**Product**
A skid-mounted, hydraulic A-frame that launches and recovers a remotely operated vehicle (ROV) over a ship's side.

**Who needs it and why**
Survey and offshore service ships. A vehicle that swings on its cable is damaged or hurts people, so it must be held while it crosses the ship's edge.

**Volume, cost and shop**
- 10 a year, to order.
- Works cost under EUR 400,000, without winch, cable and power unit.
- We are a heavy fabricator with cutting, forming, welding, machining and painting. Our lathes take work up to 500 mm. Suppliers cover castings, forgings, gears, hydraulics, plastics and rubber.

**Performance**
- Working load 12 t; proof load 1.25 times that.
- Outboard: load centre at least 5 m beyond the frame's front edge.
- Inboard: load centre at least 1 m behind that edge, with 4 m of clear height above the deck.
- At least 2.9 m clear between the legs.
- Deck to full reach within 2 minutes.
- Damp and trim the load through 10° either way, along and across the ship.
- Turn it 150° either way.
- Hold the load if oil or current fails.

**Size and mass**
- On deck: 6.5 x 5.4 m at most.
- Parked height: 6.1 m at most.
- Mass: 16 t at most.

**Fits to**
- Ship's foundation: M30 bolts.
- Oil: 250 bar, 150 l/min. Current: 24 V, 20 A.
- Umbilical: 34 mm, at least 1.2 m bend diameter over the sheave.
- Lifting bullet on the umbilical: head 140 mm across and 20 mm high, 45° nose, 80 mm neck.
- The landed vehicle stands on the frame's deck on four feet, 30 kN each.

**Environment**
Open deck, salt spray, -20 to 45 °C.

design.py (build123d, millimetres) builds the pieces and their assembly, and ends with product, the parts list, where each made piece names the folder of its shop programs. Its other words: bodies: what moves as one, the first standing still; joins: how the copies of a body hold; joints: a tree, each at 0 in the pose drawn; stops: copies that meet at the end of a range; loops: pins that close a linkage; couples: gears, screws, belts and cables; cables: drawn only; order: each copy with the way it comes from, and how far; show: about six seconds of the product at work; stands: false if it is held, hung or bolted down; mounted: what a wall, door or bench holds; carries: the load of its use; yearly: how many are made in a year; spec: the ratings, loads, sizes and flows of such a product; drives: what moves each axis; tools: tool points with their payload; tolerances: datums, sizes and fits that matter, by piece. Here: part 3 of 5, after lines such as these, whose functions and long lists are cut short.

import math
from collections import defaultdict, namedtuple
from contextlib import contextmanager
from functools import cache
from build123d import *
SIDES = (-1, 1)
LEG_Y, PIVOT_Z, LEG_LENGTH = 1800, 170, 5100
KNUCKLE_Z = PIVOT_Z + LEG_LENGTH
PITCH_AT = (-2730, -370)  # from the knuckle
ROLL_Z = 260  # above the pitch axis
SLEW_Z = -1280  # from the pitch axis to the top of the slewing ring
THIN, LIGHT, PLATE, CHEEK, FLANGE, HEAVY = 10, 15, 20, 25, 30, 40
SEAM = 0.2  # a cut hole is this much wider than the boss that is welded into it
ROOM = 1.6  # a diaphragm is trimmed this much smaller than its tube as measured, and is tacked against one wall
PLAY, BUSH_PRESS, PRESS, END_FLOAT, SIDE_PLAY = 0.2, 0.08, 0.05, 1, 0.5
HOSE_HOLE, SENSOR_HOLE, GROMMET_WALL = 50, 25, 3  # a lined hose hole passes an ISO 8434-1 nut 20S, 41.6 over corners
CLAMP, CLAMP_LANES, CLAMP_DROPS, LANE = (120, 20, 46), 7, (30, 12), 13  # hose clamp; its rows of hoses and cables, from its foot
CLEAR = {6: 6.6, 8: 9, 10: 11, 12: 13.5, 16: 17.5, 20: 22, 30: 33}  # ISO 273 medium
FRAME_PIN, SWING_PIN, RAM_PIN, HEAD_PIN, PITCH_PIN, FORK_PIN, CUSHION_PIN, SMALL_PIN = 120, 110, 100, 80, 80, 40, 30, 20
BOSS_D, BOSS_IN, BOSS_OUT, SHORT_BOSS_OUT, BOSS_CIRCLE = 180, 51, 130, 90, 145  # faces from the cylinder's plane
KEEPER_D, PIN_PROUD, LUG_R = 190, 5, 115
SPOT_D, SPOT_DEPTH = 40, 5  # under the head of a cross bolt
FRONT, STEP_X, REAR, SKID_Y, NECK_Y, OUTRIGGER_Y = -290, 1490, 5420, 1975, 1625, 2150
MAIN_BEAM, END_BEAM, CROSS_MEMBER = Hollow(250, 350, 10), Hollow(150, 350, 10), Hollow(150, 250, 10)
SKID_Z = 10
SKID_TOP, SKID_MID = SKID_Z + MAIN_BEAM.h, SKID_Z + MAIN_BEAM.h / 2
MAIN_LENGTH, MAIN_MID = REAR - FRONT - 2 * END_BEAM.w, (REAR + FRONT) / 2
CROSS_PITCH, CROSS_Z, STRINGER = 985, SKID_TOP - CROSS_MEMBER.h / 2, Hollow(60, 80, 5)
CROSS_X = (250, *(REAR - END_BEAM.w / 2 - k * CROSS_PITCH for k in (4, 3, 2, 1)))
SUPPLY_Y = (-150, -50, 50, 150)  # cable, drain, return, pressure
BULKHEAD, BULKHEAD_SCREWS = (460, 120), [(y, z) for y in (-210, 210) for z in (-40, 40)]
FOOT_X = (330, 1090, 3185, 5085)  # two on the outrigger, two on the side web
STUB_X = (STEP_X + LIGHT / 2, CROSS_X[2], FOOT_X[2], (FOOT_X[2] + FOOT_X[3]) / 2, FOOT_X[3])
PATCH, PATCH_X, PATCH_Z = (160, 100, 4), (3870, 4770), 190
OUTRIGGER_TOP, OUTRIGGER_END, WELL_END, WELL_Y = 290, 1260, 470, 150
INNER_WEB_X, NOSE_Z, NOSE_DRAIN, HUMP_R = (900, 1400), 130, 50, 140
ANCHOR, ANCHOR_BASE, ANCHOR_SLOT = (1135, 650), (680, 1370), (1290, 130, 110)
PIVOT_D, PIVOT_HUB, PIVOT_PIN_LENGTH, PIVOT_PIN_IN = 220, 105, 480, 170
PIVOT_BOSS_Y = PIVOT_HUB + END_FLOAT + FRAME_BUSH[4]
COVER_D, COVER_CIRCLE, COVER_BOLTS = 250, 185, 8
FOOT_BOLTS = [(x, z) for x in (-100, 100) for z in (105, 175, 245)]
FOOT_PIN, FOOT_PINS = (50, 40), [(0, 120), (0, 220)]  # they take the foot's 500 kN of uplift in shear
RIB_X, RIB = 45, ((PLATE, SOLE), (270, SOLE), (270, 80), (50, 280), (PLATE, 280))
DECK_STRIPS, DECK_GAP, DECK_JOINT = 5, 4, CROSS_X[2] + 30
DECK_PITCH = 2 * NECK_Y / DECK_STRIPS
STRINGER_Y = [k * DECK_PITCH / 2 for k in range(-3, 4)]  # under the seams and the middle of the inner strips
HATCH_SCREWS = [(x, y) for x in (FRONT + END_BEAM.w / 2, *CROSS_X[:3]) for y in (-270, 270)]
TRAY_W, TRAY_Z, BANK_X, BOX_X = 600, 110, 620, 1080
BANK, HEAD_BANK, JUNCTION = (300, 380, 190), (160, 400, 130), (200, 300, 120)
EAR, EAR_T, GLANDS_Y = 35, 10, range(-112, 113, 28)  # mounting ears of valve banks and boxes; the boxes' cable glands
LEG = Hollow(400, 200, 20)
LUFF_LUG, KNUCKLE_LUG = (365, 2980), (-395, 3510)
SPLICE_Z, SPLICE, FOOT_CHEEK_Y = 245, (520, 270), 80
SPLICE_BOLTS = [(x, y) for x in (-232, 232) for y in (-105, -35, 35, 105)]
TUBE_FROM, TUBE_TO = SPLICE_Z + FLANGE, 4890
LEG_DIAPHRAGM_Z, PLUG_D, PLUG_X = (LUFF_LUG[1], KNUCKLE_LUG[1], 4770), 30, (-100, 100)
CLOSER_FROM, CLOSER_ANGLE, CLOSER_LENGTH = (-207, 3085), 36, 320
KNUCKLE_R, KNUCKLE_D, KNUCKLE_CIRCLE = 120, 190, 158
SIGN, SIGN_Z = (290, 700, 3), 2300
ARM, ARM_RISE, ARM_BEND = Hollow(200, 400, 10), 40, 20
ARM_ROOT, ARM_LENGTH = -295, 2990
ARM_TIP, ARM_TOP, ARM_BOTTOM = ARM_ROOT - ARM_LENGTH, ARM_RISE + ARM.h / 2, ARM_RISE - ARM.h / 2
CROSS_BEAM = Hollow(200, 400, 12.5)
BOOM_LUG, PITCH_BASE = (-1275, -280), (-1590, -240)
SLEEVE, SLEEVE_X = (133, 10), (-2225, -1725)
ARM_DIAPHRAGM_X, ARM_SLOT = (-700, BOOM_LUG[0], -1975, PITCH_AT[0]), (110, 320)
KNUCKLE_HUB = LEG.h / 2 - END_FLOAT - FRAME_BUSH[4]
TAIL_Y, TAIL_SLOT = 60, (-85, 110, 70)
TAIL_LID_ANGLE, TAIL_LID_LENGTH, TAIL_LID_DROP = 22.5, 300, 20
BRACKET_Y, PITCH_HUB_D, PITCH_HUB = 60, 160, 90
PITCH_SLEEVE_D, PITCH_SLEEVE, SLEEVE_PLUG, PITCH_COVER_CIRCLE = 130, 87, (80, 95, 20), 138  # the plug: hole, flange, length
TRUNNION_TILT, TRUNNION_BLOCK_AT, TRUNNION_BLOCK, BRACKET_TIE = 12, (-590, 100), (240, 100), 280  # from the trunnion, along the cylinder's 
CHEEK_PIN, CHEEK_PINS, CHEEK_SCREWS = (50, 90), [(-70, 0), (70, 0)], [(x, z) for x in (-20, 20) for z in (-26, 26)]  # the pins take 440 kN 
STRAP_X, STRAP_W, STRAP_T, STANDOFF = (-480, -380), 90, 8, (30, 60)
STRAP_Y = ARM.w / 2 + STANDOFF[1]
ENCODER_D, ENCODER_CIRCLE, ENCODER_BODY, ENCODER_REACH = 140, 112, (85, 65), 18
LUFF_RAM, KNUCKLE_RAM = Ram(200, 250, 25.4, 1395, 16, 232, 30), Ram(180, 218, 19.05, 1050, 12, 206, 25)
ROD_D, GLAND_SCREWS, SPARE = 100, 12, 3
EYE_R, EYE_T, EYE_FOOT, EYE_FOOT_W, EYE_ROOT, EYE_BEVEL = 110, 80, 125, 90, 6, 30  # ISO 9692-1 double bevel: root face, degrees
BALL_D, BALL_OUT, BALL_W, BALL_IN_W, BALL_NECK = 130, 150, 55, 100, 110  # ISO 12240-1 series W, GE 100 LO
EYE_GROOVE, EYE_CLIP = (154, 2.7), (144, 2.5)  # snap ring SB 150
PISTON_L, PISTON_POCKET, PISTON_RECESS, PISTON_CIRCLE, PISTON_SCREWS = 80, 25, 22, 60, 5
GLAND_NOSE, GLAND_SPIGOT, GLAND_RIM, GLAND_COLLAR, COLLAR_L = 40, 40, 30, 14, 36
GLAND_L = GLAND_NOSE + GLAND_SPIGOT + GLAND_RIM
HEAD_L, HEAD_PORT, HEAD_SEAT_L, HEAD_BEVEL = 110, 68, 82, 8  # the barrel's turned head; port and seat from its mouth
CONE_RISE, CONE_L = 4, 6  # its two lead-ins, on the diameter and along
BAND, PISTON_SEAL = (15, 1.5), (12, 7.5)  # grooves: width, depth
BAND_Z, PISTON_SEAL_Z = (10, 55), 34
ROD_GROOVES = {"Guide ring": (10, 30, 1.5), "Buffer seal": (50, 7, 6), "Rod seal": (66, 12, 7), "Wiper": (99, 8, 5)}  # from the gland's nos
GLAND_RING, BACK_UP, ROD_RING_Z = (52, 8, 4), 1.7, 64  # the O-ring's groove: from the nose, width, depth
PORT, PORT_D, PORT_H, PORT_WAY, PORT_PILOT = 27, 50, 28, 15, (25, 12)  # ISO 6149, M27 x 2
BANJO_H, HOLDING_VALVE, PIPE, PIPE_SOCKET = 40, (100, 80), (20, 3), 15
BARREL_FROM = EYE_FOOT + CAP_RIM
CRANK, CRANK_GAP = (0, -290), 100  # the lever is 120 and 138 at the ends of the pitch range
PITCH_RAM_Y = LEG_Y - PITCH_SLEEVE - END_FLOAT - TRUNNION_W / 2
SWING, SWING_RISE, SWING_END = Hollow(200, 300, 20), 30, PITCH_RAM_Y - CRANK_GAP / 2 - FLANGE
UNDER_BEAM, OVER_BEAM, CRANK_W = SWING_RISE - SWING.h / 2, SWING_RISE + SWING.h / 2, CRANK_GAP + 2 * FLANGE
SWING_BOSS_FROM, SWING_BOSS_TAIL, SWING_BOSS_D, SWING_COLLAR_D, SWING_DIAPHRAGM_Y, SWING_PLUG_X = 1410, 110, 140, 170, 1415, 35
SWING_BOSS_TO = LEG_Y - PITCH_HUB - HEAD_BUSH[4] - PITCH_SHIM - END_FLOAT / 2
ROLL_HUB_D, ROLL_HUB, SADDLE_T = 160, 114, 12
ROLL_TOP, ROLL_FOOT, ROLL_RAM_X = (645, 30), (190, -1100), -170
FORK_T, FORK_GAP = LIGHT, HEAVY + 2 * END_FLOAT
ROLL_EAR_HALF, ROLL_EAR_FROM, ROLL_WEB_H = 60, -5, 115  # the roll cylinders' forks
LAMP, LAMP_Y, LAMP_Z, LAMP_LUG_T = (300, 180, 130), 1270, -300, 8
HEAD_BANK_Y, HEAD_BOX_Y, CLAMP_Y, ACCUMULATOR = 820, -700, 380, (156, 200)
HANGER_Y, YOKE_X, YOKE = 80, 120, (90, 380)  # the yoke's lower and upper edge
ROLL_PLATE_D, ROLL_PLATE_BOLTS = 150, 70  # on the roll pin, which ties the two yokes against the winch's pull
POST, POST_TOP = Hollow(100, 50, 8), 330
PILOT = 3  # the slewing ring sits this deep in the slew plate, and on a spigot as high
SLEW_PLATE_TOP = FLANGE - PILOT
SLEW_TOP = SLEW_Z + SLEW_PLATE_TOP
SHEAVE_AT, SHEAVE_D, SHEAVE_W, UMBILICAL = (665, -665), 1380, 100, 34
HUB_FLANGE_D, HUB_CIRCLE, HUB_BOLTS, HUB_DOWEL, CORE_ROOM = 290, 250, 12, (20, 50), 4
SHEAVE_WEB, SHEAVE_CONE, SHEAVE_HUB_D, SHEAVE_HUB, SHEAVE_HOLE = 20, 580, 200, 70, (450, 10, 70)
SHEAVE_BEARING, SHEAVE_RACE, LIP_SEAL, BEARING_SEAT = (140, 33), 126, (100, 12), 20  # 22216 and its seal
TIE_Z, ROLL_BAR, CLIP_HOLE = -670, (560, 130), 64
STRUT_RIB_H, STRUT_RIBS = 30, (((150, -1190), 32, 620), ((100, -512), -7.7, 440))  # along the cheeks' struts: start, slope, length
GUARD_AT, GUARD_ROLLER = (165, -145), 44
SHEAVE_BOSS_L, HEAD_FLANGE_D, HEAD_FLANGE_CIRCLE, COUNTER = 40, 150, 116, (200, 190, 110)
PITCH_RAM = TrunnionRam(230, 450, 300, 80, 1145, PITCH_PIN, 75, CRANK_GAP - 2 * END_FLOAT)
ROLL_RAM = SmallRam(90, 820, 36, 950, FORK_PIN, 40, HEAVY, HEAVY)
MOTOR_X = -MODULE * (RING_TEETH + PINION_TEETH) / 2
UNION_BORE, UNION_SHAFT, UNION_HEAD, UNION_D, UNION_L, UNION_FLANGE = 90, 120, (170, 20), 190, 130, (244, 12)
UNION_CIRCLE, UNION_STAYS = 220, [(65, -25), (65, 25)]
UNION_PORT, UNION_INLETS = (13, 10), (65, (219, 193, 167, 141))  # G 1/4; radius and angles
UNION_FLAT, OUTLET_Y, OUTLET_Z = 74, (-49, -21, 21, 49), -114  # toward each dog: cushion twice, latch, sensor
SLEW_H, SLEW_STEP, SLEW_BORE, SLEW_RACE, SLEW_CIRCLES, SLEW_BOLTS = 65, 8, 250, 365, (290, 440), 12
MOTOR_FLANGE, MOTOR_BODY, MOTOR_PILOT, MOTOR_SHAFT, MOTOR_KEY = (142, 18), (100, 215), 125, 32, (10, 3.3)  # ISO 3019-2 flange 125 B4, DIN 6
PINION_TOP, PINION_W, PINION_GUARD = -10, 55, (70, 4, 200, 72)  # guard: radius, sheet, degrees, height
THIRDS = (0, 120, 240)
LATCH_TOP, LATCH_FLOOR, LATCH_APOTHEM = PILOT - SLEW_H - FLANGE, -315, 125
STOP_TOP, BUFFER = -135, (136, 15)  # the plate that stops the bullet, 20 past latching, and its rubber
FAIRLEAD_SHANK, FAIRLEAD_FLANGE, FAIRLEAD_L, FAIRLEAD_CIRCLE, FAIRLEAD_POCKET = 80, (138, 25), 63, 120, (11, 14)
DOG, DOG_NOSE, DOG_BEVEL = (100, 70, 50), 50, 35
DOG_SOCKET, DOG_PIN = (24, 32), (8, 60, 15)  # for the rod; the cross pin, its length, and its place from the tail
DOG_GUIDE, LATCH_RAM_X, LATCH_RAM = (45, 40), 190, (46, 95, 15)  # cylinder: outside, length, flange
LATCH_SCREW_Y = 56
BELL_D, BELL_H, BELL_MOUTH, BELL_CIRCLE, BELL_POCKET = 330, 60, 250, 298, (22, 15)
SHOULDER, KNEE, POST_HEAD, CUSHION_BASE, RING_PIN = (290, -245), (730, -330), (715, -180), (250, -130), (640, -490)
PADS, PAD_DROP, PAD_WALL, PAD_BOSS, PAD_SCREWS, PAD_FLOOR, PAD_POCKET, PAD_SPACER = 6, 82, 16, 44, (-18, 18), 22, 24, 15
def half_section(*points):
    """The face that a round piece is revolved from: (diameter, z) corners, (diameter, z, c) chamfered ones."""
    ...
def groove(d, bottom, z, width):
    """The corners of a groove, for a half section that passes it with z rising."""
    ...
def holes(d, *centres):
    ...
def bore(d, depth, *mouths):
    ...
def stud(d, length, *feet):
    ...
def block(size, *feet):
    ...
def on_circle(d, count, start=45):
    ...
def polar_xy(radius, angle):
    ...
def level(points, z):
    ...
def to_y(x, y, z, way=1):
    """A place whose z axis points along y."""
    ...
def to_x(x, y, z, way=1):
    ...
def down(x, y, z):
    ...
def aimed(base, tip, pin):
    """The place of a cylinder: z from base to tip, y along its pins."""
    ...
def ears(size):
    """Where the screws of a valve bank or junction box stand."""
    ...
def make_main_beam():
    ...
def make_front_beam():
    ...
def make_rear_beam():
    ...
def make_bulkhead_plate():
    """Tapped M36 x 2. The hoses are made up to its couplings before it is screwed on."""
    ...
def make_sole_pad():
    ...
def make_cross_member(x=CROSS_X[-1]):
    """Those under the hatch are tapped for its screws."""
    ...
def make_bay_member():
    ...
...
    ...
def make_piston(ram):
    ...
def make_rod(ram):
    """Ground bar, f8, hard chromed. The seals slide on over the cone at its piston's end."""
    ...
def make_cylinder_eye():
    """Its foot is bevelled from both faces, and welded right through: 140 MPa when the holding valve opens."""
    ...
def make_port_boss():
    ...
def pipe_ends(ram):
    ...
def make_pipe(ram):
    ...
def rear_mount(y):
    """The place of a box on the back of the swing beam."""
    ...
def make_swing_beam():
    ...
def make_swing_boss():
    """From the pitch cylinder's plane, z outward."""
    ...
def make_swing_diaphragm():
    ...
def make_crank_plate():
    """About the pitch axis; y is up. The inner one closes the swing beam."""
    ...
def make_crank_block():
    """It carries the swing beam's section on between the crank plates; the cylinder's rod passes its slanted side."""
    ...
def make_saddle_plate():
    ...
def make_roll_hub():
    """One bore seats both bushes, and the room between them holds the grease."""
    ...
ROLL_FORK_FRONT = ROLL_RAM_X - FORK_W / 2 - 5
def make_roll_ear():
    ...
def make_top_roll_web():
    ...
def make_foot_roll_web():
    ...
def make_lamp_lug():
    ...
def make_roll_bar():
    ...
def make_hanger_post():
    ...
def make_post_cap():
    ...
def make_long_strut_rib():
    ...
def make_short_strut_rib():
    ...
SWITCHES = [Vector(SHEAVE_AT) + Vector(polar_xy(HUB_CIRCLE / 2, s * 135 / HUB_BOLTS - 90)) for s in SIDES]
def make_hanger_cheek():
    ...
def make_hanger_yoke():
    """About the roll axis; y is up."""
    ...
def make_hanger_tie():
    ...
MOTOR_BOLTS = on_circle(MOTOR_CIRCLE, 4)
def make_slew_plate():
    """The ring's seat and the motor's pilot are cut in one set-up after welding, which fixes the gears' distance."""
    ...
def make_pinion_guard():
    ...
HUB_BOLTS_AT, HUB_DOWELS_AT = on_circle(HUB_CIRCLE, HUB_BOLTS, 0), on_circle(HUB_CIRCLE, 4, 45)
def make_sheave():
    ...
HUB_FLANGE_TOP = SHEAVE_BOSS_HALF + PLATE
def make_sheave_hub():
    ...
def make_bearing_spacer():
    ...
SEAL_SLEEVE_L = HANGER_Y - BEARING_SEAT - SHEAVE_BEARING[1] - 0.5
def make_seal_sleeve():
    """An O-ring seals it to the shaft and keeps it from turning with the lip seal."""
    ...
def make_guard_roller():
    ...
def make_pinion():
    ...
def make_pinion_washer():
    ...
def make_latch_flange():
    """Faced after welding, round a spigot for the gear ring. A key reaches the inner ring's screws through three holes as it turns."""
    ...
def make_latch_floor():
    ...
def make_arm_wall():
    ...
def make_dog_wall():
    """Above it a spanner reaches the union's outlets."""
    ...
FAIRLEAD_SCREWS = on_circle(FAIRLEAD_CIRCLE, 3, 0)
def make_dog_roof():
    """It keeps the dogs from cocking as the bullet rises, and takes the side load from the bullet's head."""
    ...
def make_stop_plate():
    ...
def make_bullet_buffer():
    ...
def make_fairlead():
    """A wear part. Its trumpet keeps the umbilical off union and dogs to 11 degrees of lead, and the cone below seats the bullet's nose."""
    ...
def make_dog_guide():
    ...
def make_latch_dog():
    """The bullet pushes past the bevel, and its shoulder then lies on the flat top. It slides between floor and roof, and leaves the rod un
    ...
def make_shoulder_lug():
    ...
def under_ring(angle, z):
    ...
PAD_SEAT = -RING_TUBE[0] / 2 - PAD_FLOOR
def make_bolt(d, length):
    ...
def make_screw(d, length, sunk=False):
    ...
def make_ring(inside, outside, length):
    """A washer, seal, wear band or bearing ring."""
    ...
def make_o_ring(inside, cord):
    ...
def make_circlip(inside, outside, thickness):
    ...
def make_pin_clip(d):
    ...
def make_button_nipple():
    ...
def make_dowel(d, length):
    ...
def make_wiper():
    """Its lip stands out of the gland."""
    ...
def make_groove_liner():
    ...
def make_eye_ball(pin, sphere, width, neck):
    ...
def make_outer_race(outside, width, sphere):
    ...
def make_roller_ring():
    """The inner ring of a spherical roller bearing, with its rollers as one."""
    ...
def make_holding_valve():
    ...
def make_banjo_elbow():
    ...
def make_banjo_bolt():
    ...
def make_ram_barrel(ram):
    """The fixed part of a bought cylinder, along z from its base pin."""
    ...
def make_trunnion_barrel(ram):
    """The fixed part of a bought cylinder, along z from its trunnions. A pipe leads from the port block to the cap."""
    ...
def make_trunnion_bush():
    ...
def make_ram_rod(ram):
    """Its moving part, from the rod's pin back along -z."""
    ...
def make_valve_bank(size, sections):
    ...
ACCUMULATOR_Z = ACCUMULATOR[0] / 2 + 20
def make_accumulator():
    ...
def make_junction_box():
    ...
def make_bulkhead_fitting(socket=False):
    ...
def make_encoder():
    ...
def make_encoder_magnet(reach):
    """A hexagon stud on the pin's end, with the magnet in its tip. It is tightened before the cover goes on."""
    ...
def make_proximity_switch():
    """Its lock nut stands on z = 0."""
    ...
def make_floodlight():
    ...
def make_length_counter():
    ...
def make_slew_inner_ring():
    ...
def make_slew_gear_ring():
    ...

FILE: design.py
@cache
def make_slew_motor():
    d, height = MOTOR_BODY
    with BuildPart() as part:
        with BuildSketch():
            RectangleRounded(MOTOR_FLANGE[0], MOTOR_FLANGE[0], 14)
            holes(CLEAR[12], *MOTOR_BOLTS)
        extrude(amount=MOTOR_FLANGE[1])
        revolve(half_section((0, -6), (MOTOR_PILOT - PRESS, -6, 1), (MOTOR_PILOT - PRESS, 0), (d - 10, 0), (d - 10, 70), (d + 5, 75), (d + 5, 130), (d, 130), (d, height, 6), (0, height)), Axis.Z)
        block((60, d + 12, 50), Pos(0, 0, 145))  # ports and relief valves
        bore(40.4, 46, down(0, 0, -6))
    return part.part


@cache
def make_slew_motor_shaft():
    shoulder = PINION_TOP - SLEW_PLATE_TOP
    with BuildPart() as part:
        revolve(half_section((0, shoulder - PINION_W + 1), (MOTOR_SHAFT - 0.04, shoulder - PINION_W + 1, 1), (MOTOR_SHAFT - 0.04, shoulder), (40, shoulder), (40, 39), (0, 39)), Axis.Z)
        block((8, MOTOR_KEY[0] - 0.1, 45), Pos(MOTOR_SHAFT / 2 - 1, 0, shoulder - 49))
        bore(8, 18, down(0, 0, shoulder - PINION_W + 1))
    return part.part


@cache
def make_latch_cylinder():
    """Along z from its flange; a spring inside shuts the dog."""
    d, length, flange = LATCH_RAM
    with BuildPart() as part:
        with BuildSketch():
            RectangleRounded(DOG[2] - 4, 2 * LATCH_SCREW_Y + 30, 12)
            holes(CLEAR[12], *((0, s * LATCH_SCREW_Y) for s in SIDES))
        extrude(amount=flange)
        revolve(half_section((0, flange), (d, flange), (d, length, 3), (0, length)), Axis.Z)
        stud(18, 25, *(to_x(-d / 2 + 3, 0, z, -1) for z in (35, 72)))  # port and proximity switch
        bore(20.4, length, Pos(0, 0, length))
    return part.part


@cache
def make_latch_rod():
    """Its tail stands out behind the cylinder when the dog is open, as a tell-tale."""
    eye = DOG_NOSE + DOG[0] - DOG_PIN[2] - LATCH_RAM_X
    with BuildPart() as part:
        revolve(half_section((0, eye - 14), (20, eye - 14, 1), (20, LATCH_RAM[1] + 2, 1), (0, LATCH_RAM[1] + 2)), Axis.Z)
        with BuildSketch(Plane.XZ):
            with Locations((0, eye)):
                SlotOverall(DOG_PIN[0] + 3, DOG_PIN[0] + 0.6)
        extrude(amount=10, both=True, mode=Mode.SUBTRACT)
    return part.part


@cache
def make_spring_pin(d, length):
    """ISO 8752, as it sits in its hole."""
    inside = round(0.62 * d)
    with BuildPart() as part:
        revolve(half_section((inside, 0), (d + PRESS, 0, 1), (d + PRESS, length, 1), (inside, length)), Axis.Z, 345)
    return part.part


INLETS_AT = [polar_xy(UNION_INLETS[0], turn) for turn in UNION_INLETS[1]]


@cache
def make_union_stator():
    """The hollow shaft of the rotary union, under the slew plate; its ports are in its top."""
    d, height = UNION_HEAD
    with BuildPart() as part:
        revolve(half_section((UNION_BORE, -UNION_L, 5), (UNION_SHAFT, -UNION_L), (UNION_SHAFT, -height), (d, -height), (d, 0, 1), (UNION_BORE, 0, 3)), Axis.Z)
        bore(8, 18, *level(UNION_STAYS, 0))
        bore(*UNION_PORT, *level(INLETS_AT, 0))
    return part.part


UNION_FOOT = 2 * PILOT - SLEW_H  # from the union's top to the latch flange


@cache
def make_union_rotor():
    """Its housing, with a flat and one set of outlets toward each dog."""
    (flange, thickness), way, top = UNION_FLANGE, UNION_SHAFT + PLAY, -UNION_HEAD[1] - 1
    flats = [Rot(0, 0, turn + 60) * to_x(UNION_FLAT, 0, OUTLET_Z + PILOT) for turn in THIRDS]
    with BuildPart() as part:
        revolve(half_section((way, -UNION_L), (UNION_D, -UNION_L, 2), *groove(UNION_D, flange, UNION_FOOT, thickness), (UNION_D, top, 2), (way, top)), Axis.Z)
        bore(CLEAR[8], thickness, *level(on_circle(UNION_CIRCLE, 4), UNION_FOOT + thickness))
        with Locations(*flats):
            Box(40, UNION_D, UNION_D / 2, align=(Align.CENTER, Align.CENTER, Align.MIN), mode=Mode.SUBTRACT)
        bore(*UNION_PORT, *(flat * Pos(0, y, 0) for flat in flats for y in OUTLET_Y))
    return part.part


@cache
def make_grommet(hole, wall):
    """A rubber liner for a hose's hole; its flange stands on z = 0."""
    way, seat, flange = hole - 2 * GROMMET_WALL, hole + 0.6, hole + 8
    with BuildPart() as part:
        revolve(half_section((way, -wall), (seat, -wall, 1), (seat, 0), (flange, 0), (flange, GROMMET_WALL), (way, GROMMET_WALL)), Axis.Z)
    return part.part


@cache
def make_sleeve_plug():
    """Its flange stands on z = 0."""
    hole, flange, length = SLEEVE_PLUG
    seat, inside = hole + 0.6, hole - 2 * GROMMET_WALL
    with BuildPart() as part:
        revolve(half_section((0, 0), (inside, 0), (inside, -length), (seat, -length, 1), (seat, 0), (flange, 0), (flange, GROMMET_WALL, 1), (0, GROMMET_WALL)), Axis.Z)
    return part.part


@cache
def make_hose_clamp():
    """On its weld plate; the hoses run along y."""
    with BuildPart() as part:
        block(CLAMP, Pos())
        for drop, size in zip(CLAMP_DROPS, ((CLAMP_LANES * LANE, 12.4), (3 * LANE, 7.4))):
            with BuildSketch(Plane.XZ):
                with Locations((0, drop)):
                    SlotOverall(*size)
            extrude(amount=CLAMP[1], both=True, mode=Mode.SUBTRACT)
        stud(10, 4, *(Pos(s * (CLAMP[0] / 2 - 7), 0, CLAMP[2]) for s in SIDES))  # the cover's screws
    return part.part


# ---- Where things stand
LEGS = [(s, Pos(0, s * LEG_Y, PIVOT_Z)) for s in SIDES]
ARMS = [(s, Pos(0, s * LEG_Y, KNUCKLE_Z)) for s in SIDES]
HEAD = Pos(PITCH_AT[0], 0, KNUCKLE_Z + PITCH_AT[1])
ROTOR = HEAD * Pos(0, 0, SLEW_Z)
SPOKES = [ROTOR * Rot(0, 0, turn) for turn in THIRDS]
DOGS = [spoke * Rot(0, 0, 60) for spoke in SPOKES]
FEET = [Location((x, s * y, 0), (0, 0, 90 - 90 * s)) for s in SIDES for x, y in zip(FOOT_X, (OUTRIGGER_Y, OUTRIGGER_Y, SKID_Y, SKID_Y))]
DECK_Z = SKID_TOP + THIN / 2
STRIPS = [(k - DECK_STRIPS // 2) * DECK_PITCH for k in range(DECK_STRIPS)]
BAY_X = (CROSS_X[0] + CROSS_X[1]) / 2
BAY_STRINGERS = [(BAY_X, y) for y in STRINGER_Y if y]
STRINGERS = [(x + CROSS_PITCH / 2, y) for x in CROSS_X[1:] for y in STRINGER_Y]


def at(point, y=0):
    return Pos(point[0], y, point[1])


def out(point, y, way):
    """A place on a pin's axis, y out from the middle plane on the side that way names, looking outward."""
    return to_y(point[0], way * y, point[1], way)


ANCHORS = [(s, at(ANCHOR, s * LEG_Y)) for s in SIDES]
LUFF_LUGS = [(s, leg * at(LUFF_LUG)) for s, leg in LEGS]
KNUCKLE_LUGS = [(s, leg * at(KNUCKLE_LUG)) for s, leg in LEGS]
BOOM_LUGS = [(s, arm * at(BOOM_LUG)) for s, arm in ARMS]
LUFF_PINS, O = ANCHORS + LUFF_LUGS, (0, 0)
LONG_LUGS = LUFF_PINS + KNUCKLE_LUGS
LUG_FACES = [lug * out(O, BOSS_OUT, s) for s, lug in LONG_LUGS] + [lug * out(O, SHORT_BOSS_OUT, s) for s, lug in BOOM_LUGS]
KNUCKLE_FACES = [arm * out(O, BOSS_OUT, -1) for s, arm in ARMS]

Fitted = namedtuple("Fitted", "ram base tip barrel gland piston rod eyes ports")


def fitted(ram, base, tip):
    """The places of a main cylinder's pieces, between two pins."""
    line, length = aimed(base, tip, (0, 1, 0)), (tip.position - base.position).length
    barrel = line * Pos(0, 0, BARREL_FROM) * Rot(0, 0, ram.port_turn)
    rod = line * Pos(0, 0, length - EYE_FOOT - ROD_LENGTH[ram])
    return Fitted(ram, base, tip, barrel, barrel * Pos(0, 0, barrel_length(ram) - GLAND_NOSE - GLAND_SPIGOT), rod * Pos(0, 0, PISTON_POCKET - PISTON_L), rod,
                  (line * Rot(90, 0, 0), line * Pos(0, 0, length) * Rot(-90, 0, 0)), [barrel * to_x(ram.outside / 2, 0, z) for z in port_places(ram)])


LUFFS = [fitted(LUFF_RAM, a, b) for (_, a), (_, b) in zip(ANCHORS, LUFF_LUGS)]
KNUCKLES = [fitted(KNUCKLE_RAM, a, b) for (_, a), (_, b) in zip(KNUCKLE_LUGS, BOOM_LUGS)]
RAMS = LUFFS + KNUCKLES
EYES = [eye for c in RAMS for eye in c.eyes]
PITCH_RAMS = [(Pos(0, 0, KNUCKLE_Z) * at(PITCH_BASE, s * PITCH_RAM_Y), HEAD * at(CRANK, s * PITCH_RAM_Y), (0, 1, 0)) for s in SIDES]
ROLL_RAMS = [(HEAD * Pos(ROLL_RAM_X, s * ROLL_TOP[0], ROLL_TOP[1]), HEAD * Pos(ROLL_RAM_X, s * ROLL_FOOT[0], ROLL_FOOT[1]), (s, 0, 0)) for s in SIDES]
CUSHION_RAMS = [(spoke * at(CUSHION_BASE), spoke * at(POST_HEAD), -Plane(spoke).y_dir) for spoke in SPOKES]

CUSHION_PINS = [spoke * out(pin, -FORK_W / 2, 1) for spoke in SPOKES for pin in (CUSHION_BASE, POST_HEAD)]
ROLL_FORKS = [HEAD * Pos(0, s * y, z) * Rot(turn, 0, 0) for (y, z), turn in ((ROLL_TOP, 0), (ROLL_FOOT, 180)) for s in SIDES]
FORK_PINS = [spoke * out(pin, -FORK_W / 2, 1) for spoke in SPOKES for pin in (SHOULDER, KNEE, RING_PIN)] + [fork * to_x(ROLL_RAM_X - FORK_W / 2, 0, 0) for fork in ROLL_FORKS]
RING_BEARINGS = [spoke * out(RING_PIN, 0, 1) for spoke in SPOKES]
TRUNNIONS = Pos(0, 0, KNUCKLE_Z) * at(PITCH_BASE) * Rot(0, -TRUNNION_TILT, 0)
CHEEK_BACKS = [TRUNNIONS * out(TRUNNION_BLOCK_AT, TRUNNION_CHEEK_T - CHEEK_FACE, -s) for s in SIDES]
ROLL_FACE = HEAD * to_x(YOKE_X + HEAVY, 0, ROLL_Z)
SHEAVE_FACES = [HEAD * out(SHEAVE_AT, HANGER_Y + SHEAVE_BOSS_L, s) for s in SIDES]
SHEAVE = HEAD * out(SHEAVE_AT, 0, -1)
SEAL_SLEEVES = [HEAD * out(SHEAVE_AT, BEARING_SEAT + SHEAVE_BEARING[1], s) for s in SIDES]
SWITCH_NUTS = [HEAD * out((spot.X, spot.Y), HANGER_Y + PLATE, -1) for spot in SWITCHES]
SHEAVE_BEARINGS = [HEAD * out(SHEAVE_AT, BEARING_SEAT + SHEAVE_BEARING[1] / 2, s) for s in SIDES]
PIVOT_COVERS = [leg * out(O, OUTRIGGER_Y - LEG_Y, s) for s, leg in LEGS]
PITCH_COVERS = [arm * out(PITCH_AT, PITCH_HUB, s) for s, arm in ARMS]
STRAP = ARMS[0][1] * out(O, STRAP_Y, -1)
ENCODERS = [PIVOT_COVERS[0] * Pos(0, 0, LIGHT), STRAP * Pos(0, 0, STRAP_T) * Rot(0, 0, 240), PITCH_COVERS[0] * Pos(0, 0, THIN)]
PIVOT_REACH = OUTRIGGER_Y + LIGHT - LEG_Y - PIVOT_PIN_LENGTH + PIVOT_PIN_IN
BOXES = [(Pos(BANK_X, 0, TRAY_Z + PLATE), BANK), (Pos(BOX_X, 0, TRAY_Z + PLATE), JUNCTION), (HEAD * rear_mount(HEAD_BANK_Y), HEAD_BANK), (HEAD * rear_mount(HEAD_BOX_Y), JUNCTION)]
MOTOR = ROTOR * Pos(MOTOR_X, 0, SLEW_PLATE_TOP) * Rot(0, 0, 180)
PINION = ROTOR * Pos(MOTOR_X, 0, PINION_TOP - PINION_W) * Rot(0, 0, 180)
LATCH_RAMS = [dog * to_x(LATCH_RAM_X, 0, LATCH_FLOOR + DOG[2] / 2) for dog in DOGS]
UNION = ROTOR * Pos(0, 0, -PILOT)
FAIRLEAD = ROTOR * Pos(0, 0, STOP_TOP - CHEEK - BUFFER[1] - FAIRLEAD_FLANGE[1])
RING = ROTOR * Pos(0, 0, RING_PIN[1])
PAD_SCREW_AT = [RING * under_ring(30 + 360 * k / PADS + turn, PAD_SEAT) for k in range(PADS) for turn in PAD_SCREWS]
BELL = ROTOR * Pos(0, 0, LATCH_FLOOR - HEAVY - BELL_H)
TIE_BACK = LIGHT - YOKE_X
HOSE_CLAMPS = [*(HEAD * down(0, s * CLAMP_Y, UNDER_BEAM) for s in SIDES), HEAD * to_x(TIE_BACK, 0, TIE_Z) * Rot(0, 0, 90)]
PIERCED_FACES = [x + CROSS_MEMBER.w / 2 for x in CROSS_X[1:]]
ROLL_PIN_END = HEAD * to_x(-YOKE_X - HEAVY, 0, ROLL_Z, -1)
BELL_SCREW_AT = [BELL * down(x, y, BELL_POCKET[1]) for x, y in on_circle(BELL_CIRCLE, 6, 30)]


def on_cheek(rib, side):
    start, slope, _ = rib
    return HEAD * at(start, side * (HANGER_Y + PLATE)) * Rot(0, -slope, 0) * Rot(90 - 90 * side, 0, 0)


def barrel_of(ram):
    return aimed(*ram)


def rod_of(ram):
    return aimed(*ram) * Pos(0, 0, (ram[1].position - ram[0].position).length)


def rod_seal(name, squeeze):
    z, width, depth = ROD_GROOVES[name]
    return [c.gland * Pos(0, 0, z + 0.1) * make_ring(ROD_D - squeeze, ROD_D + 2 * depth, width - 0.2) for c in RAMS]


def wear_bands(rams):
    return [c.piston * Pos(0, 0, z + 0.1) * make_ring(c.ram.bore - 2 * BAND[1], c.ram.bore - 0.1, BAND[0] - 0.2) for c in rams for z in BAND_Z]


def piston_seals(rams):
    return [c.piston * Pos(0, 0, PISTON_SEAL_Z + 0.1) * make_ring(c.ram.bore - 2 * PISTON_SEAL[1], c.ram.bore + 2, PISTON_SEAL[0] - 0.2) for c in rams]


def barrel_heads(rams):
    return [c.barrel * Pos(0, 0, barrel_length(c.ram) - HEAD_L) * make_barrel_head(c.ram) for c in rams]


def gland_rings(rams):
    z, width, depth = GLAND_RING
    return [c.gland * Pos(0, 0, z + (width - BACK_UP) / 2) * make_o_ring(c.ram.bore + CONE_RISE - 2 * depth, 5) for c in rams]


def back_up_rings(rams):
    z, width, depth = GLAND_RING
    return [c.gland * Pos(0, 0, z + width - BACK_UP) * make_ring(c.ram.bore + CONE_RISE - 2 * depth, c.ram.bore + CONE_RISE, BACK_UP) for c in rams]


def gland_screws(rams):
    return [c.gland * place * make_screw(c.ram.screw, GLAND_RIM + 10 + c.ram.screw // 5 * 5) for c in rams for place in level(on_circle(c.ram.circle, GLAND_SCREWS, 15), GLAND_L)]


if __name__ == "__main__":
    assembly = Compound(children=[
        *[Pos(MAIN_MID, s * (NECK_Y - MAIN_BEAM.w / 2), SKID_MID) * make_main_beam() for s in SIDES],  # Main beam
        Pos(FRONT + END_BEAM.w / 2, 0, SKID_MID) * make_front_beam(),  # Front beam-1
        Pos(REAR - END_BEAM.w / 2, 0, SKID_MID) * make_rear_beam(),  # Rear beam-1
        *[Pos(x, 0, CROSS_Z) * make_bay_member() for x in CROSS_X[:3]],  # Bay member
        *[Pos(x, 0, CROSS_Z) * make_cross_member() for x in CROSS_X[3:]],  # Cross member
        *[place * make_bay_stringer() for place in level(BAY_STRINGERS, SKID_TOP - STRINGER.h / 2)],  # Bay stringer
        *[place * make_stringer() for place in level(STRINGERS, SKID_TOP - STRINGER.h / 2)],  # Deck stringer
        Pos(0, 0, TRAY_Z) * make_valve_tray(),  # Valve tray-1
        *[Pos(x, s * (SKID_Y - PLATE + NECK_Y) / 2, SKID_MID) * make_stub_web() for s in SIDES for x in STUB_X],  # Stub web
        *[Pos(0, s * (SKID_Y - PLATE / 2), 0) * make_front_side_web() for s in SIDES],  # Front side web
        *[Pos(0, s * (SKID_Y - PLATE / 2), 0) * make_rear_side_web() for s in SIDES],  # Rear side web
        *[Pos(x, s * (SKID_Y + PATCH[2] / 2), PATCH_Z) * make_patch_plate() for s in SIDES for x in PATCH_X],  # Patch plate
        *[Pos(0, s * (NECK_Y + CHEEK / 2), 0) * make_inner_cheek() for s in SIDES],  # Inner cheek
        *[Pos(0, s * (SKID_Y - CHEEK / 2), 0) * make_middle_cheek() for s in SIDES],  # Middle cheek
        *[Pos(0, s * (OUTRIGGER_Y - CHEEK / 2), 0) * make_outer_cheek() for s in SIDES],  # Outer cheek
        *[Pos(x, s * LEG_Y, (SKID_Z + OUTRIGGER_TOP) / 2) * make_inner_web() for s in SIDES for x in INNER_WEB_X],  # Inner web
        *[Pos(x, s * (OUTRIGGER_Y - CHEEK + SKID_Y) / 2, (SKID_Z + OUTRIGGER_TOP) / 2) * make_outer_web() for s in SIDES for x in FOOT_X[:2]],  # Outer web
        *[Pos(FRONT + PLATE / 2, s * (OUTRIGGER_Y + NECK_Y) / 2, (SKID_Z + NOSE_Z) / 2) * make_nose_plate() for s in SIDES],  # Nose plate
        *[Pos(0, s * (OUTRIGGER_Y + NECK_Y) / 2, SKID_Z / 2) * make_sole_pad() for s in SIDES],  # Sole pad
        *[Location((0, s * LEG_Y, OUTRIGGER_TOP + FLANGE / 2), (90 - 90 * s, 0, 0)) * make_outrigger_top() for s in SIDES],  # Outrigger top
        *[Pos(0, s * LEG_Y + t * (LEG.h + PLATE) / 2, 0) * make_anchor_plate() for s in SIDES for t in SIDES],  # Anchor plate
        *[leg * out(O, PIVOT_BOSS_Y, -s) * make_inner_pivot_boss() for s, leg in LEGS],  # Inner pivot boss
        *[leg * out(O, PIVOT_BOSS_Y, s) * make_outer_pivot_boss() for s, leg in LEGS],  # Outer pivot boss
        *[Pos((FRONT + DECK_JOINT) / 2, y, DECK_Z) * make_front_deck_panel() for y in STRIPS if y],  # Front deck panel
        *[Pos((REAR + DECK_JOINT) / 2, y, DECK_Z) * make_rear_deck_panel() for y in STRIPS],  # Rear deck panel
        *[Pos(STEP_X + (REAR - STEP_X) * f, s * (SKID_Y - PLATE + NECK_Y) / 2, DECK_Z) * make_edge_deck_panel() for s in SIDES for f in (0.25, 0.75)],  # Edge deck panel
        Pos((FRONT + DECK_JOINT) / 2, 0, DECK_Z) * make_deck_hatch(),  # Deck hatch-1
        Pos(BAY_X, 0, SKID_TOP - LIGHT / 2) * make_hatch_doubler(),  # Hatch doubler-1
        *[place * make_screw(10, 20, True) for place in level(HATCH_SCREWS, SKID_TOP + THIN)],  # Hatch screw
        *[foot * make_foot_back() for foot in FEET],  # Foot back
        *[foot * make_foot_sole() for foot in FEET],  # Foot sole
        *[foot * Pos(t * RIB_X, 0, 0) * make_foot_rib() for foot in FEET for t in SIDES],  # Foot rib
        *[foot * to_y(x, PLATE, z) * make_bolt(20, 45) for foot in FEET for x, z in FOOT_BOLTS],  # Foot bolt, thread lock
        *[foot * to_y(x, PLATE - FOOT_PIN[1], z) * make_spring_pin(*FOOT_PIN) for foot in FEET for x, z in FOOT_PINS],  # Foot shear pin
        BOXES[0][0] * make_valve_bank(BANK, 3),  # Main valve bank-1
        BOXES[2][0] * make_valve_bank(HEAD_BANK, 4),  # Head valve bank-1
        *[place * make_junction_box() for place, size in BOXES if size == JUNCTION],  # Junction box
        *[place * ear * make_screw(10, 25) for place, size in BOXES for ear in level(ears(size), EAR_T)],  # Box screw
        *[BOXES[2][0] * to_y(0, s * HEAD_BANK[1] / 2, ACCUMULATOR_Z, s) * make_accumulator() for s in SIDES],  # Accumulator
        Pos(REAR, 0, CROSS_Z) * make_bulkhead_plate(),  # Bulkhead plate-1
        *[to_x(REAR + CHEEK, y, CROSS_Z + z) * make_screw(10, 35) for y, z in BULKHEAD_SCREWS],  # Bulkhead screw
        to_x(REAR + CHEEK, SUPPLY_Y[0], CROSS_Z) * make_bulkhead_fitting(True),  # Control socket-1
        *[to_x(REAR + CHEEK, y, CROSS_Z) * make_bulkhead_fitting() for y in SUPPLY_Y[1:]],  # Oil coupling

        *[leg * out(O, 0, s) * make_foot_hub() for s, leg in LEGS],  # Foot hub
        *[leg * Pos(0, t * FOOT_CHEEK_Y, 0) * make_foot_cheek() for s, leg in LEGS for t in SIDES],  # Foot cheek
        *[leg * Pos(0, 0, SPLICE_Z - FLANGE) * make_foot_flange() for s, leg in LEGS],  # Foot flange
        *[leg * Pos(0, 0, SPLICE_Z) * make_leg_flange() for s, leg in LEGS],  # Leg flange
        *[leg * place * make_bolt(20, 60) for s, leg in LEGS for place in level(SPLICE_BOLTS, TUBE_FROM)],  # Splice bolt
        *[leg * Pos(0, 0, (TUBE_FROM + TUBE_TO) / 2) * make_leg_tube() for s, leg in LEGS],  # Leg tube
        *[leg * Pos(0, (ROOM - SEAM) / 2, z) * make_leg_diaphragm() for s, leg in LEGS for z in LEG_DIAPHRAGM_Z],  # Leg diaphragm
        *[leg * Pos(0, 0, TUBE_TO + LIGHT / 2) * make_leg_cap() for s, leg in LEGS],  # Leg cap
        *[leg * Pos(0, t * (LEG.h + PLATE) / 2, 0) * make_lug_cheek() for s, leg in LEGS for t in SIDES],  # Lug cheek
        *[leg * at(CLOSER_FROM) * Rot(0, -CLOSER_ANGLE, 0) * Pos(0, 0, CLOSER_LENGTH / 2) * make_lug_closer() for s, leg in LEGS],  # Lug closer
        *[leg * Pos(0, t * (LEG.h + PLATE) / 2, 0) * make_top_cheek() for s, leg in LEGS for t in SIDES],  # Top cheek
        *[arm * out(O, LEG.h / 2, t) * make_knuckle_boss() for s, arm in ARMS for t in SIDES],  # Knuckle boss
        *[leg * Pos(0, t * (LEG.h + SIGN[2]) / 2, SIGN_Z) * make_sign_plate() for s, leg in LEGS for t in SIDES],  # Sign plate
        *[lug * out(O, BOSS_IN, t) * make_lug_boss() for s, lug in LONG_LUGS for t in SIDES],  # Lug boss
        *[lug * out(O, BOSS_IN, t) * make_short_lug_boss() for s, lug in BOOM_LUGS for t in SIDES],  # Short lug boss
        *[leg * to_y(0, t * PIVOT_BOSS_Y, 0, -t) * make_frame_bush() for s, leg in LEGS for t in SIDES],  # Pivot bush
        *[leg * out(O, 0, s) * make_pivot_pin() for s, leg in LEGS],  # Pivot pin
        *[leg * to_x(SPOT_DEPTH - PIVOT_D / 2, 0, 0, -1) * make_bolt(20, 80) for s, leg in LEGS],  # Pivot cross bolt, thread lock
        PIVOT_COVERS[0] * make_pivot_cover(),  # Pivot cover-1
        PIVOT_COVERS[1] * make_blind_pivot_cover(),  # Blind pivot cover-1
        *[cover * place * make_bolt(12, 30) for cover in PIVOT_COVERS for place in level(on_circle(COVER_CIRCLE, COVER_BOLTS, 22.5), LIGHT)],  # Pivot cover bolt

        *[arm * to_y(0, s * ARM.w / 2, ARM_RISE, -s) * make_outer_arm_channel() for s, arm in ARMS],  # Outer arm channel
        *[arm * to_y(0, -s * ARM.w / 2, ARM_RISE, s) * make_inner_arm_channel() for s, arm in ARMS],  # Inner arm channel
        *[arm * Pos(x, 0, ARM_RISE) * make_arm_diaphragm() for s, arm in ARMS for x in ARM_DIAPHRAGM_X],  # Arm diaphragm
        *[arm * to_y(x, -ARM.w / 2, ARM_RISE) * make_arm_sleeve() for s, arm in ARMS for x in SLEEVE_X],  # Arm sleeve
        *[arm * Pos(ARM_ROOT, 0, ARM_RISE) * make_arm_root_plate() for s, arm in ARMS],  # Arm root plate
        *[arm * Pos(ARM_TIP - PLATE / 2, 0, ARM_RISE) * make_arm_tip_plate() for s, arm in ARMS],  # Arm tip plate
        *[arm * Pos(0, t * (TAIL_Y + CHEEK / 2), 0) * make_tail_plate() for s, arm in ARMS for t in SIDES],  # Tail plate
        *[arm * Pos(ARM_ROOT + FLANGE + 2, 0, ARM_TOP - TAIL_LID_DROP) * Rot(0, TAIL_LID_ANGLE, 0) * Pos(TAIL_LID_LENGTH / 2, 0, 0) * make_tail_lid() for s, arm in ARMS],  # Tail lid
        *[arm * out(O, 0, s) * make_knuckle_hub() for s, arm in ARMS],  # Knuckle hub
        *[arm * out(O, KNUCKLE_HUB, t) * make_frame_bush() for s, arm in ARMS for t in SIDES],  # Knuckle bush
        *[arm * Pos(0, t * (BRACKET_Y + PLATE / 2), 0) * make_boom_bracket() for s, arm in ARMS for t in SIDES],  # Boom bracket
        *[arm * out(PITCH_AT, 0, s) * make_pitch_hub() for s, arm in ARMS],  # Pitch hub
        *[arm * out(PITCH_BASE, 0, s) * make_pitch_sleeve() for s, arm in ARMS],  # Pitch sleeve
        *[TRUNNIONS * out(TRUNNION_BLOCK_AT, -BRACKET_FACE, -s) * make_trunnion_block() for s in SIDES],  # Trunnion block
        *[TRUNNIONS * at(TRUNNION_BLOCK_AT, s * LEG_Y) * make_bracket_tie() for s in SIDES],  # Bracket tie
        *[TRUNNIONS * to_y(0, s * (CHEEK_FACE - TRUNNION_CHEEK_T / 2), 0, -1) * make_trunnion_cheek() for s in SIDES],  # Trunnion cheek
        *[back * place * make_screw(20, 80) for back in CHEEK_BACKS for place in level(CHEEK_SCREWS, 0)],  # Cheek screw, thread lock
        *[back * place * make_spring_pin(*CHEEK_PIN) for back in CHEEK_BACKS for place in level(CHEEK_PINS, -CHEEK_PIN[1])],  # Cheek shear pin
        *[TRUNNIONS * out(O, y, s) * make_trunnion_bush() for s in SIDES for y in (LEG_Y - PITCH_SLEEVE, CHEEK_FACE - TRUNNION_CHEEK_T)],  # Trunnion bush
        *[arm * out(PITCH_BASE, PITCH_SLEEVE, s) * make_sleeve_plug() for s, arm in ARMS],  # Sleeve plug
        Pos(ARM_TIP - PLATE + CROSS_BEAM.w / 2, 0, KNUCKLE_Z + ARM_RISE) * make_cross_beam(),  # Cross beam-1
        *[arm * Location((ARM_TIP - PLATE + CROSS_BEAM.w, -s * ARM.w / 2, ARM_TOP + THIN / 2), (90 + 90 * s, 0, 0)) * make_corner_gusset() for s, arm in ARMS],  # Corner gusset
        *[face * make_knuckle_pin() for face in KNUCKLE_FACES],  # Knuckle pin
        *[face * make_knuckle_keeper() for face in KNUCKLE_FACES],  # Knuckle keeper
        *[face * place * make_bolt(12, 30) for face in KNUCKLE_FACES for place in level(on_circle(KNUCKLE_CIRCLE, 4), LIGHT)],  # Knuckle keeper bolt
        *[face * make_lug_pin() for face in LUG_FACES[:len(LONG_LUGS)]],  # Lug pin
        *[face * make_short_lug_pin() for face in LUG_FACES[len(LONG_LUGS):]],  # Short lug pin
        *[face * make_lug_keeper() for face in LUG_FACES[:len(LUFF_PINS)]],  # Luff keeper
        *[face * make_lug_keeper() for face in LUG_FACES[len(LUFF_PINS):]],  # Lug keeper
        *[face * place * make_bolt(12, 30) for face in LUG_FACES for place in level(on_circle(BOSS_CIRCLE, 4), LIGHT)],  # Lug keeper bolt
        *[STRAP * Pos(x, 0, -STANDOFF[1]) * make_strap_standoff() for x in STRAP_X],  # Strap standoff
        STRAP * make_encoder_strap(),  # Encoder strap-1
        *[STRAP * Pos(x, 0, STRAP_T) * make_screw(10, 25) for x in STRAP_X],  # Strap screw
        ENCODERS[0] * make_encoder(),  # Luff encoder-1
        ENCODERS[0] * Pos(0, 0, -PIVOT_REACH) * make_encoder_magnet(PIVOT_REACH),  # Luff magnet, thread lock-1
        *[place * make_encoder() for place in ENCODERS[1:]],  # Boom encoder
        *[place * Pos(0, 0, -ENCODER_REACH) * make_encoder_magnet(ENCODER_REACH) for place in ENCODERS[1:]],  # Boom magnet, thread lock
        *[place * screw * make_screw(6, 16) for place in ENCODERS for screw in level(ENCODER_SCREWS, 8)],  # Encoder screw

        *[c.barrel * make_barrel(LUFF_RAM) for c in LUFFS],  # Luff barrel
        *barrel_heads(LUFFS),  # Luff barrel head
        *[c.barrel * make_cap(LUFF_RAM) for c in LUFFS],  # Luff cap
        *[c.gland * make_gland(LUFF_RAM) for c in LUFFS],  # Luff gland
        *[c.piston * make_piston(LUFF_RAM) for c in LUFFS],  # Luff piston
        *[c.rod * make_rod(LUFF_RAM) for c in LUFFS],  # Luff rod
        *[c.barrel * Pos(LUFF_RAM.outside / 2 + PORT_H + BANJO_H / 2, 0, pipe_ends(LUFF_RAM)[0]) * make_pipe(LUFF_RAM) for c in LUFFS],  # Luff pipe
        *wear_bands(LUFFS),  # Luff wear band
        *piston_seals(LUFFS),  # Luff piston seal
        *gland_rings(LUFFS),  # Luff gland O-ring
        *back_up_rings(LUFFS),  # Luff back-up ring
        *gland_screws(LUFFS),  # Luff gland screw
        *[c.barrel * make_barrel(KNUCKLE_RAM) for c in KNUCKLES],  # Knuckle barrel
        *barrel_heads(KNUCKLES),  # Knuckle barrel head
        *[c.barrel * make_cap(KNUCKLE_RAM) for c in KNUCKLES],  # Knuckle cap
        *[c.gland * make_gland(KNUCKLE_RAM) for c in KNUCKLES],  # Knuckle gland
        *[c.piston * make_piston(KNUCKLE_RAM) for c in KNUCKLES],  # Knuckle piston
        *[c.rod * make_rod(KNUCKLE_RAM) for c in KNUCKLES],  # Knuckle rod
        *[c.barrel * Pos(KNUCKLE_RAM.outside / 2 + PORT_H + BANJO_H / 2, 0, pipe_ends(KNUCKLE_RAM)[0]) * make_pipe(KNUCKLE_RAM) for c in KNUCKLES],  # Knuckle pipe
        *wear_bands(KNUCKLES),  # Knuckle wear band
        *piston_seals(KNUCKLES),  # Knuckle piston seal
        *gland_rings(KNUCKLES),  # Knuckle gland O-ring
        *back_up_rings(KNUCKLES),  # Knuckle back-up ring
        *gland_screws(KNUCKLES),  # Knuckle gland screw
        *rod_seal("Guide ring", 0),  # Guide ring
        *rod_seal("Buffer seal", 1.5),  # Buffer seal
        *rod_seal("Rod seal", 1.8),  # Rod seal
        *[c.gland * Pos(0, 0, ROD_GROOVES["Wiper"][0] + 0.1) * make_wiper() for c in RAMS],  # Wiper
        *[c.piston * Pos(0, 0, ROD_RING_Z + 2.1) * make_o_ring(ROD_D - 1.4, 3) for c in RAMS],  # Rod O-ring
        *[c.piston * down(x, y, PISTON_RECESS) * make_screw(20, 70) for c in RAMS for x, y in on_circle(PISTON_CIRCLE, PISTON_SCREWS, 0)],  # Piston screw, thread lock
        *[eye * make_cylinder_eye() for eye in EYES[::2]],  # Base eye
        *[eye * make_cylinder_eye() for eye in EYES[1::2]],  # Rod eye
        *[eye * make_outer_race(BALL_OUT, BALL_W, BALL_D) for eye in EYES],  # Eye bearing race
        *[eye * make_eye_ball(RAM_PIN, BALL_D, BALL_IN_W, BALL_NECK) for eye in EYES],  # Eye bearing ball
        *[eye * Pos(0, 0, BALL_W / 2 + 0.05) * make_circlip(EYE_CLIP[0], EYE_GROOVE[0], EYE_CLIP[1]) for eye in EYES],  # Eye circlip
        *[port * make_port_boss() for c in RAMS for port in c.ports],  # Port boss
        *[c.ports[0] * Pos(0, 0, PORT_H) * make_holding_valve() for c in RAMS],  # Holding valve
        *[c.ports[1] * Pos(0, 0, PORT_H) * Rot(0, 0, 180) * make_banjo_elbow() for c in RAMS],  # Banjo elbow
        *[port * Pos(0, 0, PORT_H + BANJO_H) * make_banjo_bolt() for c in RAMS for port in c.ports],  # Banjo bolt

        HEAD * Pos(0, 0, SWING_RISE) * make_swing_beam(),  # Swing beam-1
        *[HEAD * out(O, PITCH_RAM_Y, s) * make_swing_boss() for s in SIDES],  # Swing boss
        *[HEAD * Pos(0, s * (SWING_DIAPHRAGM_Y + PLATE / 2), 0) * make_swing_diaphragm() for s in SIDES],  # Swing diaphragm
        *[HEAD * to_y(0, s * (PITCH_RAM_Y + t * (CRANK_GAP + FLANGE) / 2), 0, -1) * make_crank_plate() for s in SIDES for t in SIDES],  # Crank plate
        *[HEAD * Pos(0, s * PITCH_RAM_Y, 0) * make_crank_block() for s in SIDES],  # Crank block
        *[HEAD * Pos(s * (SWING.w + SADDLE_T) / 2, 0, 0) * make_saddle_plate() for s in SIDES],  # Saddle plate
        HEAD * Pos(0, 0, ROLL_Z) * Rot(0, 90, 0) * make_roll_hub(),  # Roll hub-1
        *[fork * Pos((ROLL_FORK_FRONT - SWING.w / 2) / 2, t * (ROLL_EAR_HALF + PLATE / 2), ROLL_EAR_FROM + ROLL_WEB_H / 2) * make_top_roll_web() for fork in ROLL_FORKS[:2] for t in SIDES],  # Top roll web
        *[fork * Pos(ROLL_RAM_X + t * (FORK_GAP + FORK_T) / 2, 0, 0) * make_roll_ear() for fork in ROLL_FORKS for t in SIDES],  # Roll ear
        *[HEAD * Pos(0, s * LAMP_Y + t * (LAMP[1] + LAMP_LUG_T) / 2, 0) * make_lamp_lug() for s in SIDES for t in SIDES],  # Lamp lug
        *[HEAD * Pos(0, s * LAMP_Y, LAMP_Z) * make_floodlight() for s in SIDES],  # Floodlight
        *[HEAD * Pos(0, s * LAMP_Y, 0) * out((0, LAMP_Z + 25), LAMP[1] / 2 + LAMP_LUG_T, t) * make_bolt(12, 25) for s in SIDES for t in SIDES],  # Lamp bolt
        *[arm * out(PITCH_AT, PITCH_HUB, -s) * Rot(0, 0, 180) * make_head_bush() for s, arm in ARMS],  # Pitch bush
        *[HEAD * out(O, SWING_BOSS_TO, s) * make_pitch_shim() for s in SIDES],  # Pitch shim
        *[HEAD * to_x(s * ROLL_HUB, 0, ROLL_Z, s) * make_head_bush() for s in SIDES],  # Roll bush
        *[HEAD * out(O, PITCH_RAM_Y, s) * make_pitch_axle() for s in SIDES],  # Pitch axle
        *[HEAD * to_x(-SWING.w / 2, s * PITCH_RAM_Y, 0, -1) * make_bolt(16, 70) for s in SIDES],  # Axle cross bolt, thread lock
        PITCH_COVERS[0] * make_pitch_cover(),  # Pitch cover-1
        PITCH_COVERS[1] * make_blind_pitch_cover(),  # Blind pitch cover-1
        *[cover * place * make_screw(8, 20) for cover in PITCH_COVERS for place in level(PITCH_COVER_BOLTS, THIN)],  # Pitch cover screw
        *[barrel_of(ram) * make_trunnion_barrel(PITCH_RAM) for ram in PITCH_RAMS],  # Pitch cylinder barrel
        *[rod_of(ram) * make_ram_rod(PITCH_RAM) for ram in PITCH_RAMS],  # Pitch cylinder rod
        *[HEAD * out(CRANK, -SWING_END - CRANK_W, -s) * make_crank_pin() for s in SIDES],  # Crank pin

        *[HEAD * out(CRANK, 0.55 - SWING_END, -s) * make_pin_clip(PITCH_PIN) for s in SIDES],  # Pitch circlip

        ROTOR * make_slew_plate(),  # Slew plate-1
        ROTOR * Pos(MOTOR_X, 0, -PILOT - PINION_GUARD[3]) * Rot(0, 0, 180 - PINION_GUARD[2] / 2) * make_pinion_guard(),  # Pinion guard-1
        *[HEAD * Pos(-YOKE_X - POST.w / 2, s * (HANGER_Y + POST.h / 2), (POST_TOP + SLEW_TOP) / 2) * make_hanger_post() for s in SIDES],  # Hanger post
        *[HEAD * Pos(-YOKE_X - POST.w / 2, s * (HANGER_Y + POST.h / 2), POST_TOP + POST.wall / 2) * make_post_cap() for s in SIDES],  # Post cap
        *[HEAD * Pos(0, s * (HANGER_Y + PLATE / 2), 0) * make_hanger_cheek() for s in SIDES],  # Hanger cheek
        *[on_cheek(STRUT_RIBS[0], s) * make_long_strut_rib() for s in SIDES],  # Long strut rib
        *[on_cheek(STRUT_RIBS[1], s) * make_short_strut_rib() for s in SIDES],  # Short strut rib
        *[HEAD * Pos(s * YOKE_X, 0, ROLL_Z) * Rot(90, 90 * s, 0) * make_hanger_yoke() for s in SIDES],  # Hanger yoke
        HEAD * Pos(-YOKE_X - POST.w / 2, 0, TIE_Z) * make_hanger_tie(),  # Hanger tie-1
        HEAD * Pos(-YOKE_X, 0, ROLL_FOOT[1]) * make_roll_bar(),  # Roll bar-1
        *[HEAD * Pos((ROLL_FORK_FRONT - YOKE_X) / 2, s * (ROLL_FOOT[0] + ROLL_EAR_HALF + PLATE / 2), ROLL_FOOT[1]) * make_foot_roll_web() for s in SIDES],  # Foot roll web
        *[face * Pos(0, 0, -SHEAVE_BOSS_L) * make_sheave_boss() for face in SHEAVE_FACES],  # Sheave boss
        ROLL_FACE * make_roll_pin(),  # Roll pin-1
        ROLL_PIN_END * make_roll_pin_plate(),  # Roll pin plate-1
        *[ROLL_PIN_END * place * make_bolt(12, 40) for place in level(on_circle(ROLL_PLATE_BOLTS, 4), PLATE)],  # Roll pin bolt, thread lock
        SHEAVE_FACES[1] * make_sheave_shaft(),  # Sheave shaft-1
        ROLL_FACE * make_roll_keeper(),  # Roll keeper-1
        SHEAVE_FACES[1] * make_head_keeper(),  # Head keeper-1
        *[ROLL_FACE * place * make_screw(10, 25) for place in level(ROLL_KEEPER_SCREWS, THIN)],  # Head keeper screw
        *[face * place * make_screw(10, 25) for face in SHEAVE_FACES[::-1] for place in level(on_circle(HEAD_FLANGE_CIRCLE, 4), THIN)],  # Head keeper screw
        SHEAVE_FACES[0] * make_length_counter(),  # Length counter-1
        *[place * make_proximity_switch() for place in SWITCH_NUTS],  # Counting switch
        SHEAVE_FACES[1] * Pos(0, 0, THIN + PIN_PROUD) * make_button_nipple(),  # Sheave nipple-1
        *[barrel_of(ram) * make_ram_barrel(ROLL_RAM) for ram in ROLL_RAMS],  # Roll cylinder barrel
        *[rod_of(ram) * make_ram_rod(ROLL_RAM) for ram in ROLL_RAMS],  # Roll cylinder rod
        SHEAVE * make_sheave(),  # Sheave-1
        SHEAVE * make_groove_liner(),  # Groove liner-1
        SHEAVE * make_sheave_hub(),  # Sheave hub-1
        *[SHEAVE * place * make_bolt(16, 45) for place in level(HUB_BOLTS_AT, HUB_FLANGE_TOP)],  # Hub bolt, thread lock
        *[SHEAVE * place * make_dowel(*HUB_DOWEL) for place in level(HUB_DOWELS_AT, HUB_FLANGE_TOP - HUB_DOWEL[1])],  # Hub dowel
        *[place * make_outer_race(*SHEAVE_BEARING, SHEAVE_RACE) for place in SHEAVE_BEARINGS],  # Sheave bearing outer ring
        *[place * make_roller_ring() for place in SHEAVE_BEARINGS],  # Sheave bearing inner ring
        *[HEAD * out(SHEAVE_AT, SHEAVE_HUB - LIP_SEAL[1], s) * make_ring(LIP_SEAL[0], SHEAVE_BEARING[0], LIP_SEAL[1]) for s in SIDES],  # Lip seal
        HEAD * out(SHEAVE_AT, -BEARING_SEAT, 1) * make_bearing_spacer(),  # Bearing spacer-1
        *[place * make_seal_sleeve() for place in SEAL_SLEEVES],  # Seal sleeve
        *[place * Pos(0, 0, SEAL_SLEEVE_L / 2) * make_o_ring(HEAD_PIN - 1, 3) for place in SEAL_SLEEVES],  # Sleeve O-ring
        HEAD * out(GUARD_AT, SIDE_PLAY - HANGER_Y, 1) * make_guard_roller(),  # Guard roller-1
        HEAD * out(GUARD_AT, -HANGER_W / 2, 1) * make_guard_pin(),  # Guard pin-1

        ROTOR * make_slew_inner_ring(),  # Slewing ring inner-1
        ROTOR * make_slew_gear_ring(),  # Slewing ring gear-1
        *[ROTOR * down(x, y, SLEW_STEP - SLEW_H + 17) * make_screw(16, 60) for x, y in on_circle(SLEW_CIRCLES[0], SLEW_BOLTS, 15)],  # Inner ring screw
        *[ROTOR * down(x, y, LATCH_TOP) * make_screw(16, 55) for x, y in on_circle(SLEW_CIRCLES[1], SLEW_BOLTS, 15)],  # Gear ring screw
        MOTOR * make_slew_motor(),  # Slew motor-1
        MOTOR * make_slew_motor_shaft(),  # Slew motor shaft-1
        *[MOTOR * place * make_screw(12, 40) for place in level(MOTOR_BOLTS, MOTOR_FLANGE[1])],  # Motor screw
        PINION * make_pinion(),  # Pinion-1
        PINION * down(0, 0, 0) * make_pinion_washer(),  # Pinion washer-1
        PINION * down(0, 0, -5) * make_screw(8, 20),  # Pinion screw, thread lock-1
        ROTOR * Pos(0, 0, LATCH_TOP) * make_latch_flange(),  # Latch flange-1
        ROTOR * Pos(0, 0, LATCH_FLOOR - HEAVY) * make_latch_floor(),  # Latch floor-1
        *[spoke * Pos(LATCH_APOTHEM, 0, 0) * make_arm_wall() for spoke in SPOKES],  # Arm wall
        *[dog * Pos(LATCH_APOTHEM, 0, 0) * make_dog_wall() for dog in DOGS],  # Dog wall
        ROTOR * Pos(0, 0, LATCH_FLOOR + DOG[2] + END_FLOAT) * make_dog_roof(),  # Dog roof-1
        ROTOR * Pos(0, 0, STOP_TOP - CHEEK) * make_stop_plate(),  # Stop plate-1
        FAIRLEAD * Pos(0, 0, FAIRLEAD_FLANGE[1]) * make_bullet_buffer(),  # Bullet buffer-1
        FAIRLEAD * make_fairlead(),  # Fairlead-1
        *[FAIRLEAD * down(x, y, FAIRLEAD_POCKET[1]) * make_screw(6, 40) for x, y in FAIRLEAD_SCREWS],  # Fairlead screw, thread lock
        *[dog * Pos(LATCH_RAM_X - DOG_GUIDE[0] / 2, t * LATCH_SCREW_Y, LATCH_FLOOR) * make_dog_guide() for dog in DOGS for t in SIDES],  # Dog guide
        *[spoke * Pos(0, t * (FORK_GAP + FORK_T) / 2, 0) * make_shoulder_lug() for spoke in SPOKES for t in SIDES],  # Shoulder lug
        *[dog * Pos(DOG_NOSE, 0, LATCH_FLOOR) * make_latch_dog() for dog in DOGS],  # Latch dog
        *[place * make_latch_cylinder() for place in LATCH_RAMS],  # Latch cylinder barrel
        *[place * make_latch_rod() for place in LATCH_RAMS],  # Latch cylinder rod
        *[dog * to_y(DOG_NOSE + DOG[0] - DOG_PIN[2], -DOG_PIN[1] / 2, LATCH_FLOOR + DOG[2] / 2) * make_spring_pin(*DOG_PIN[:2]) for dog in DOGS],  # Dog pin
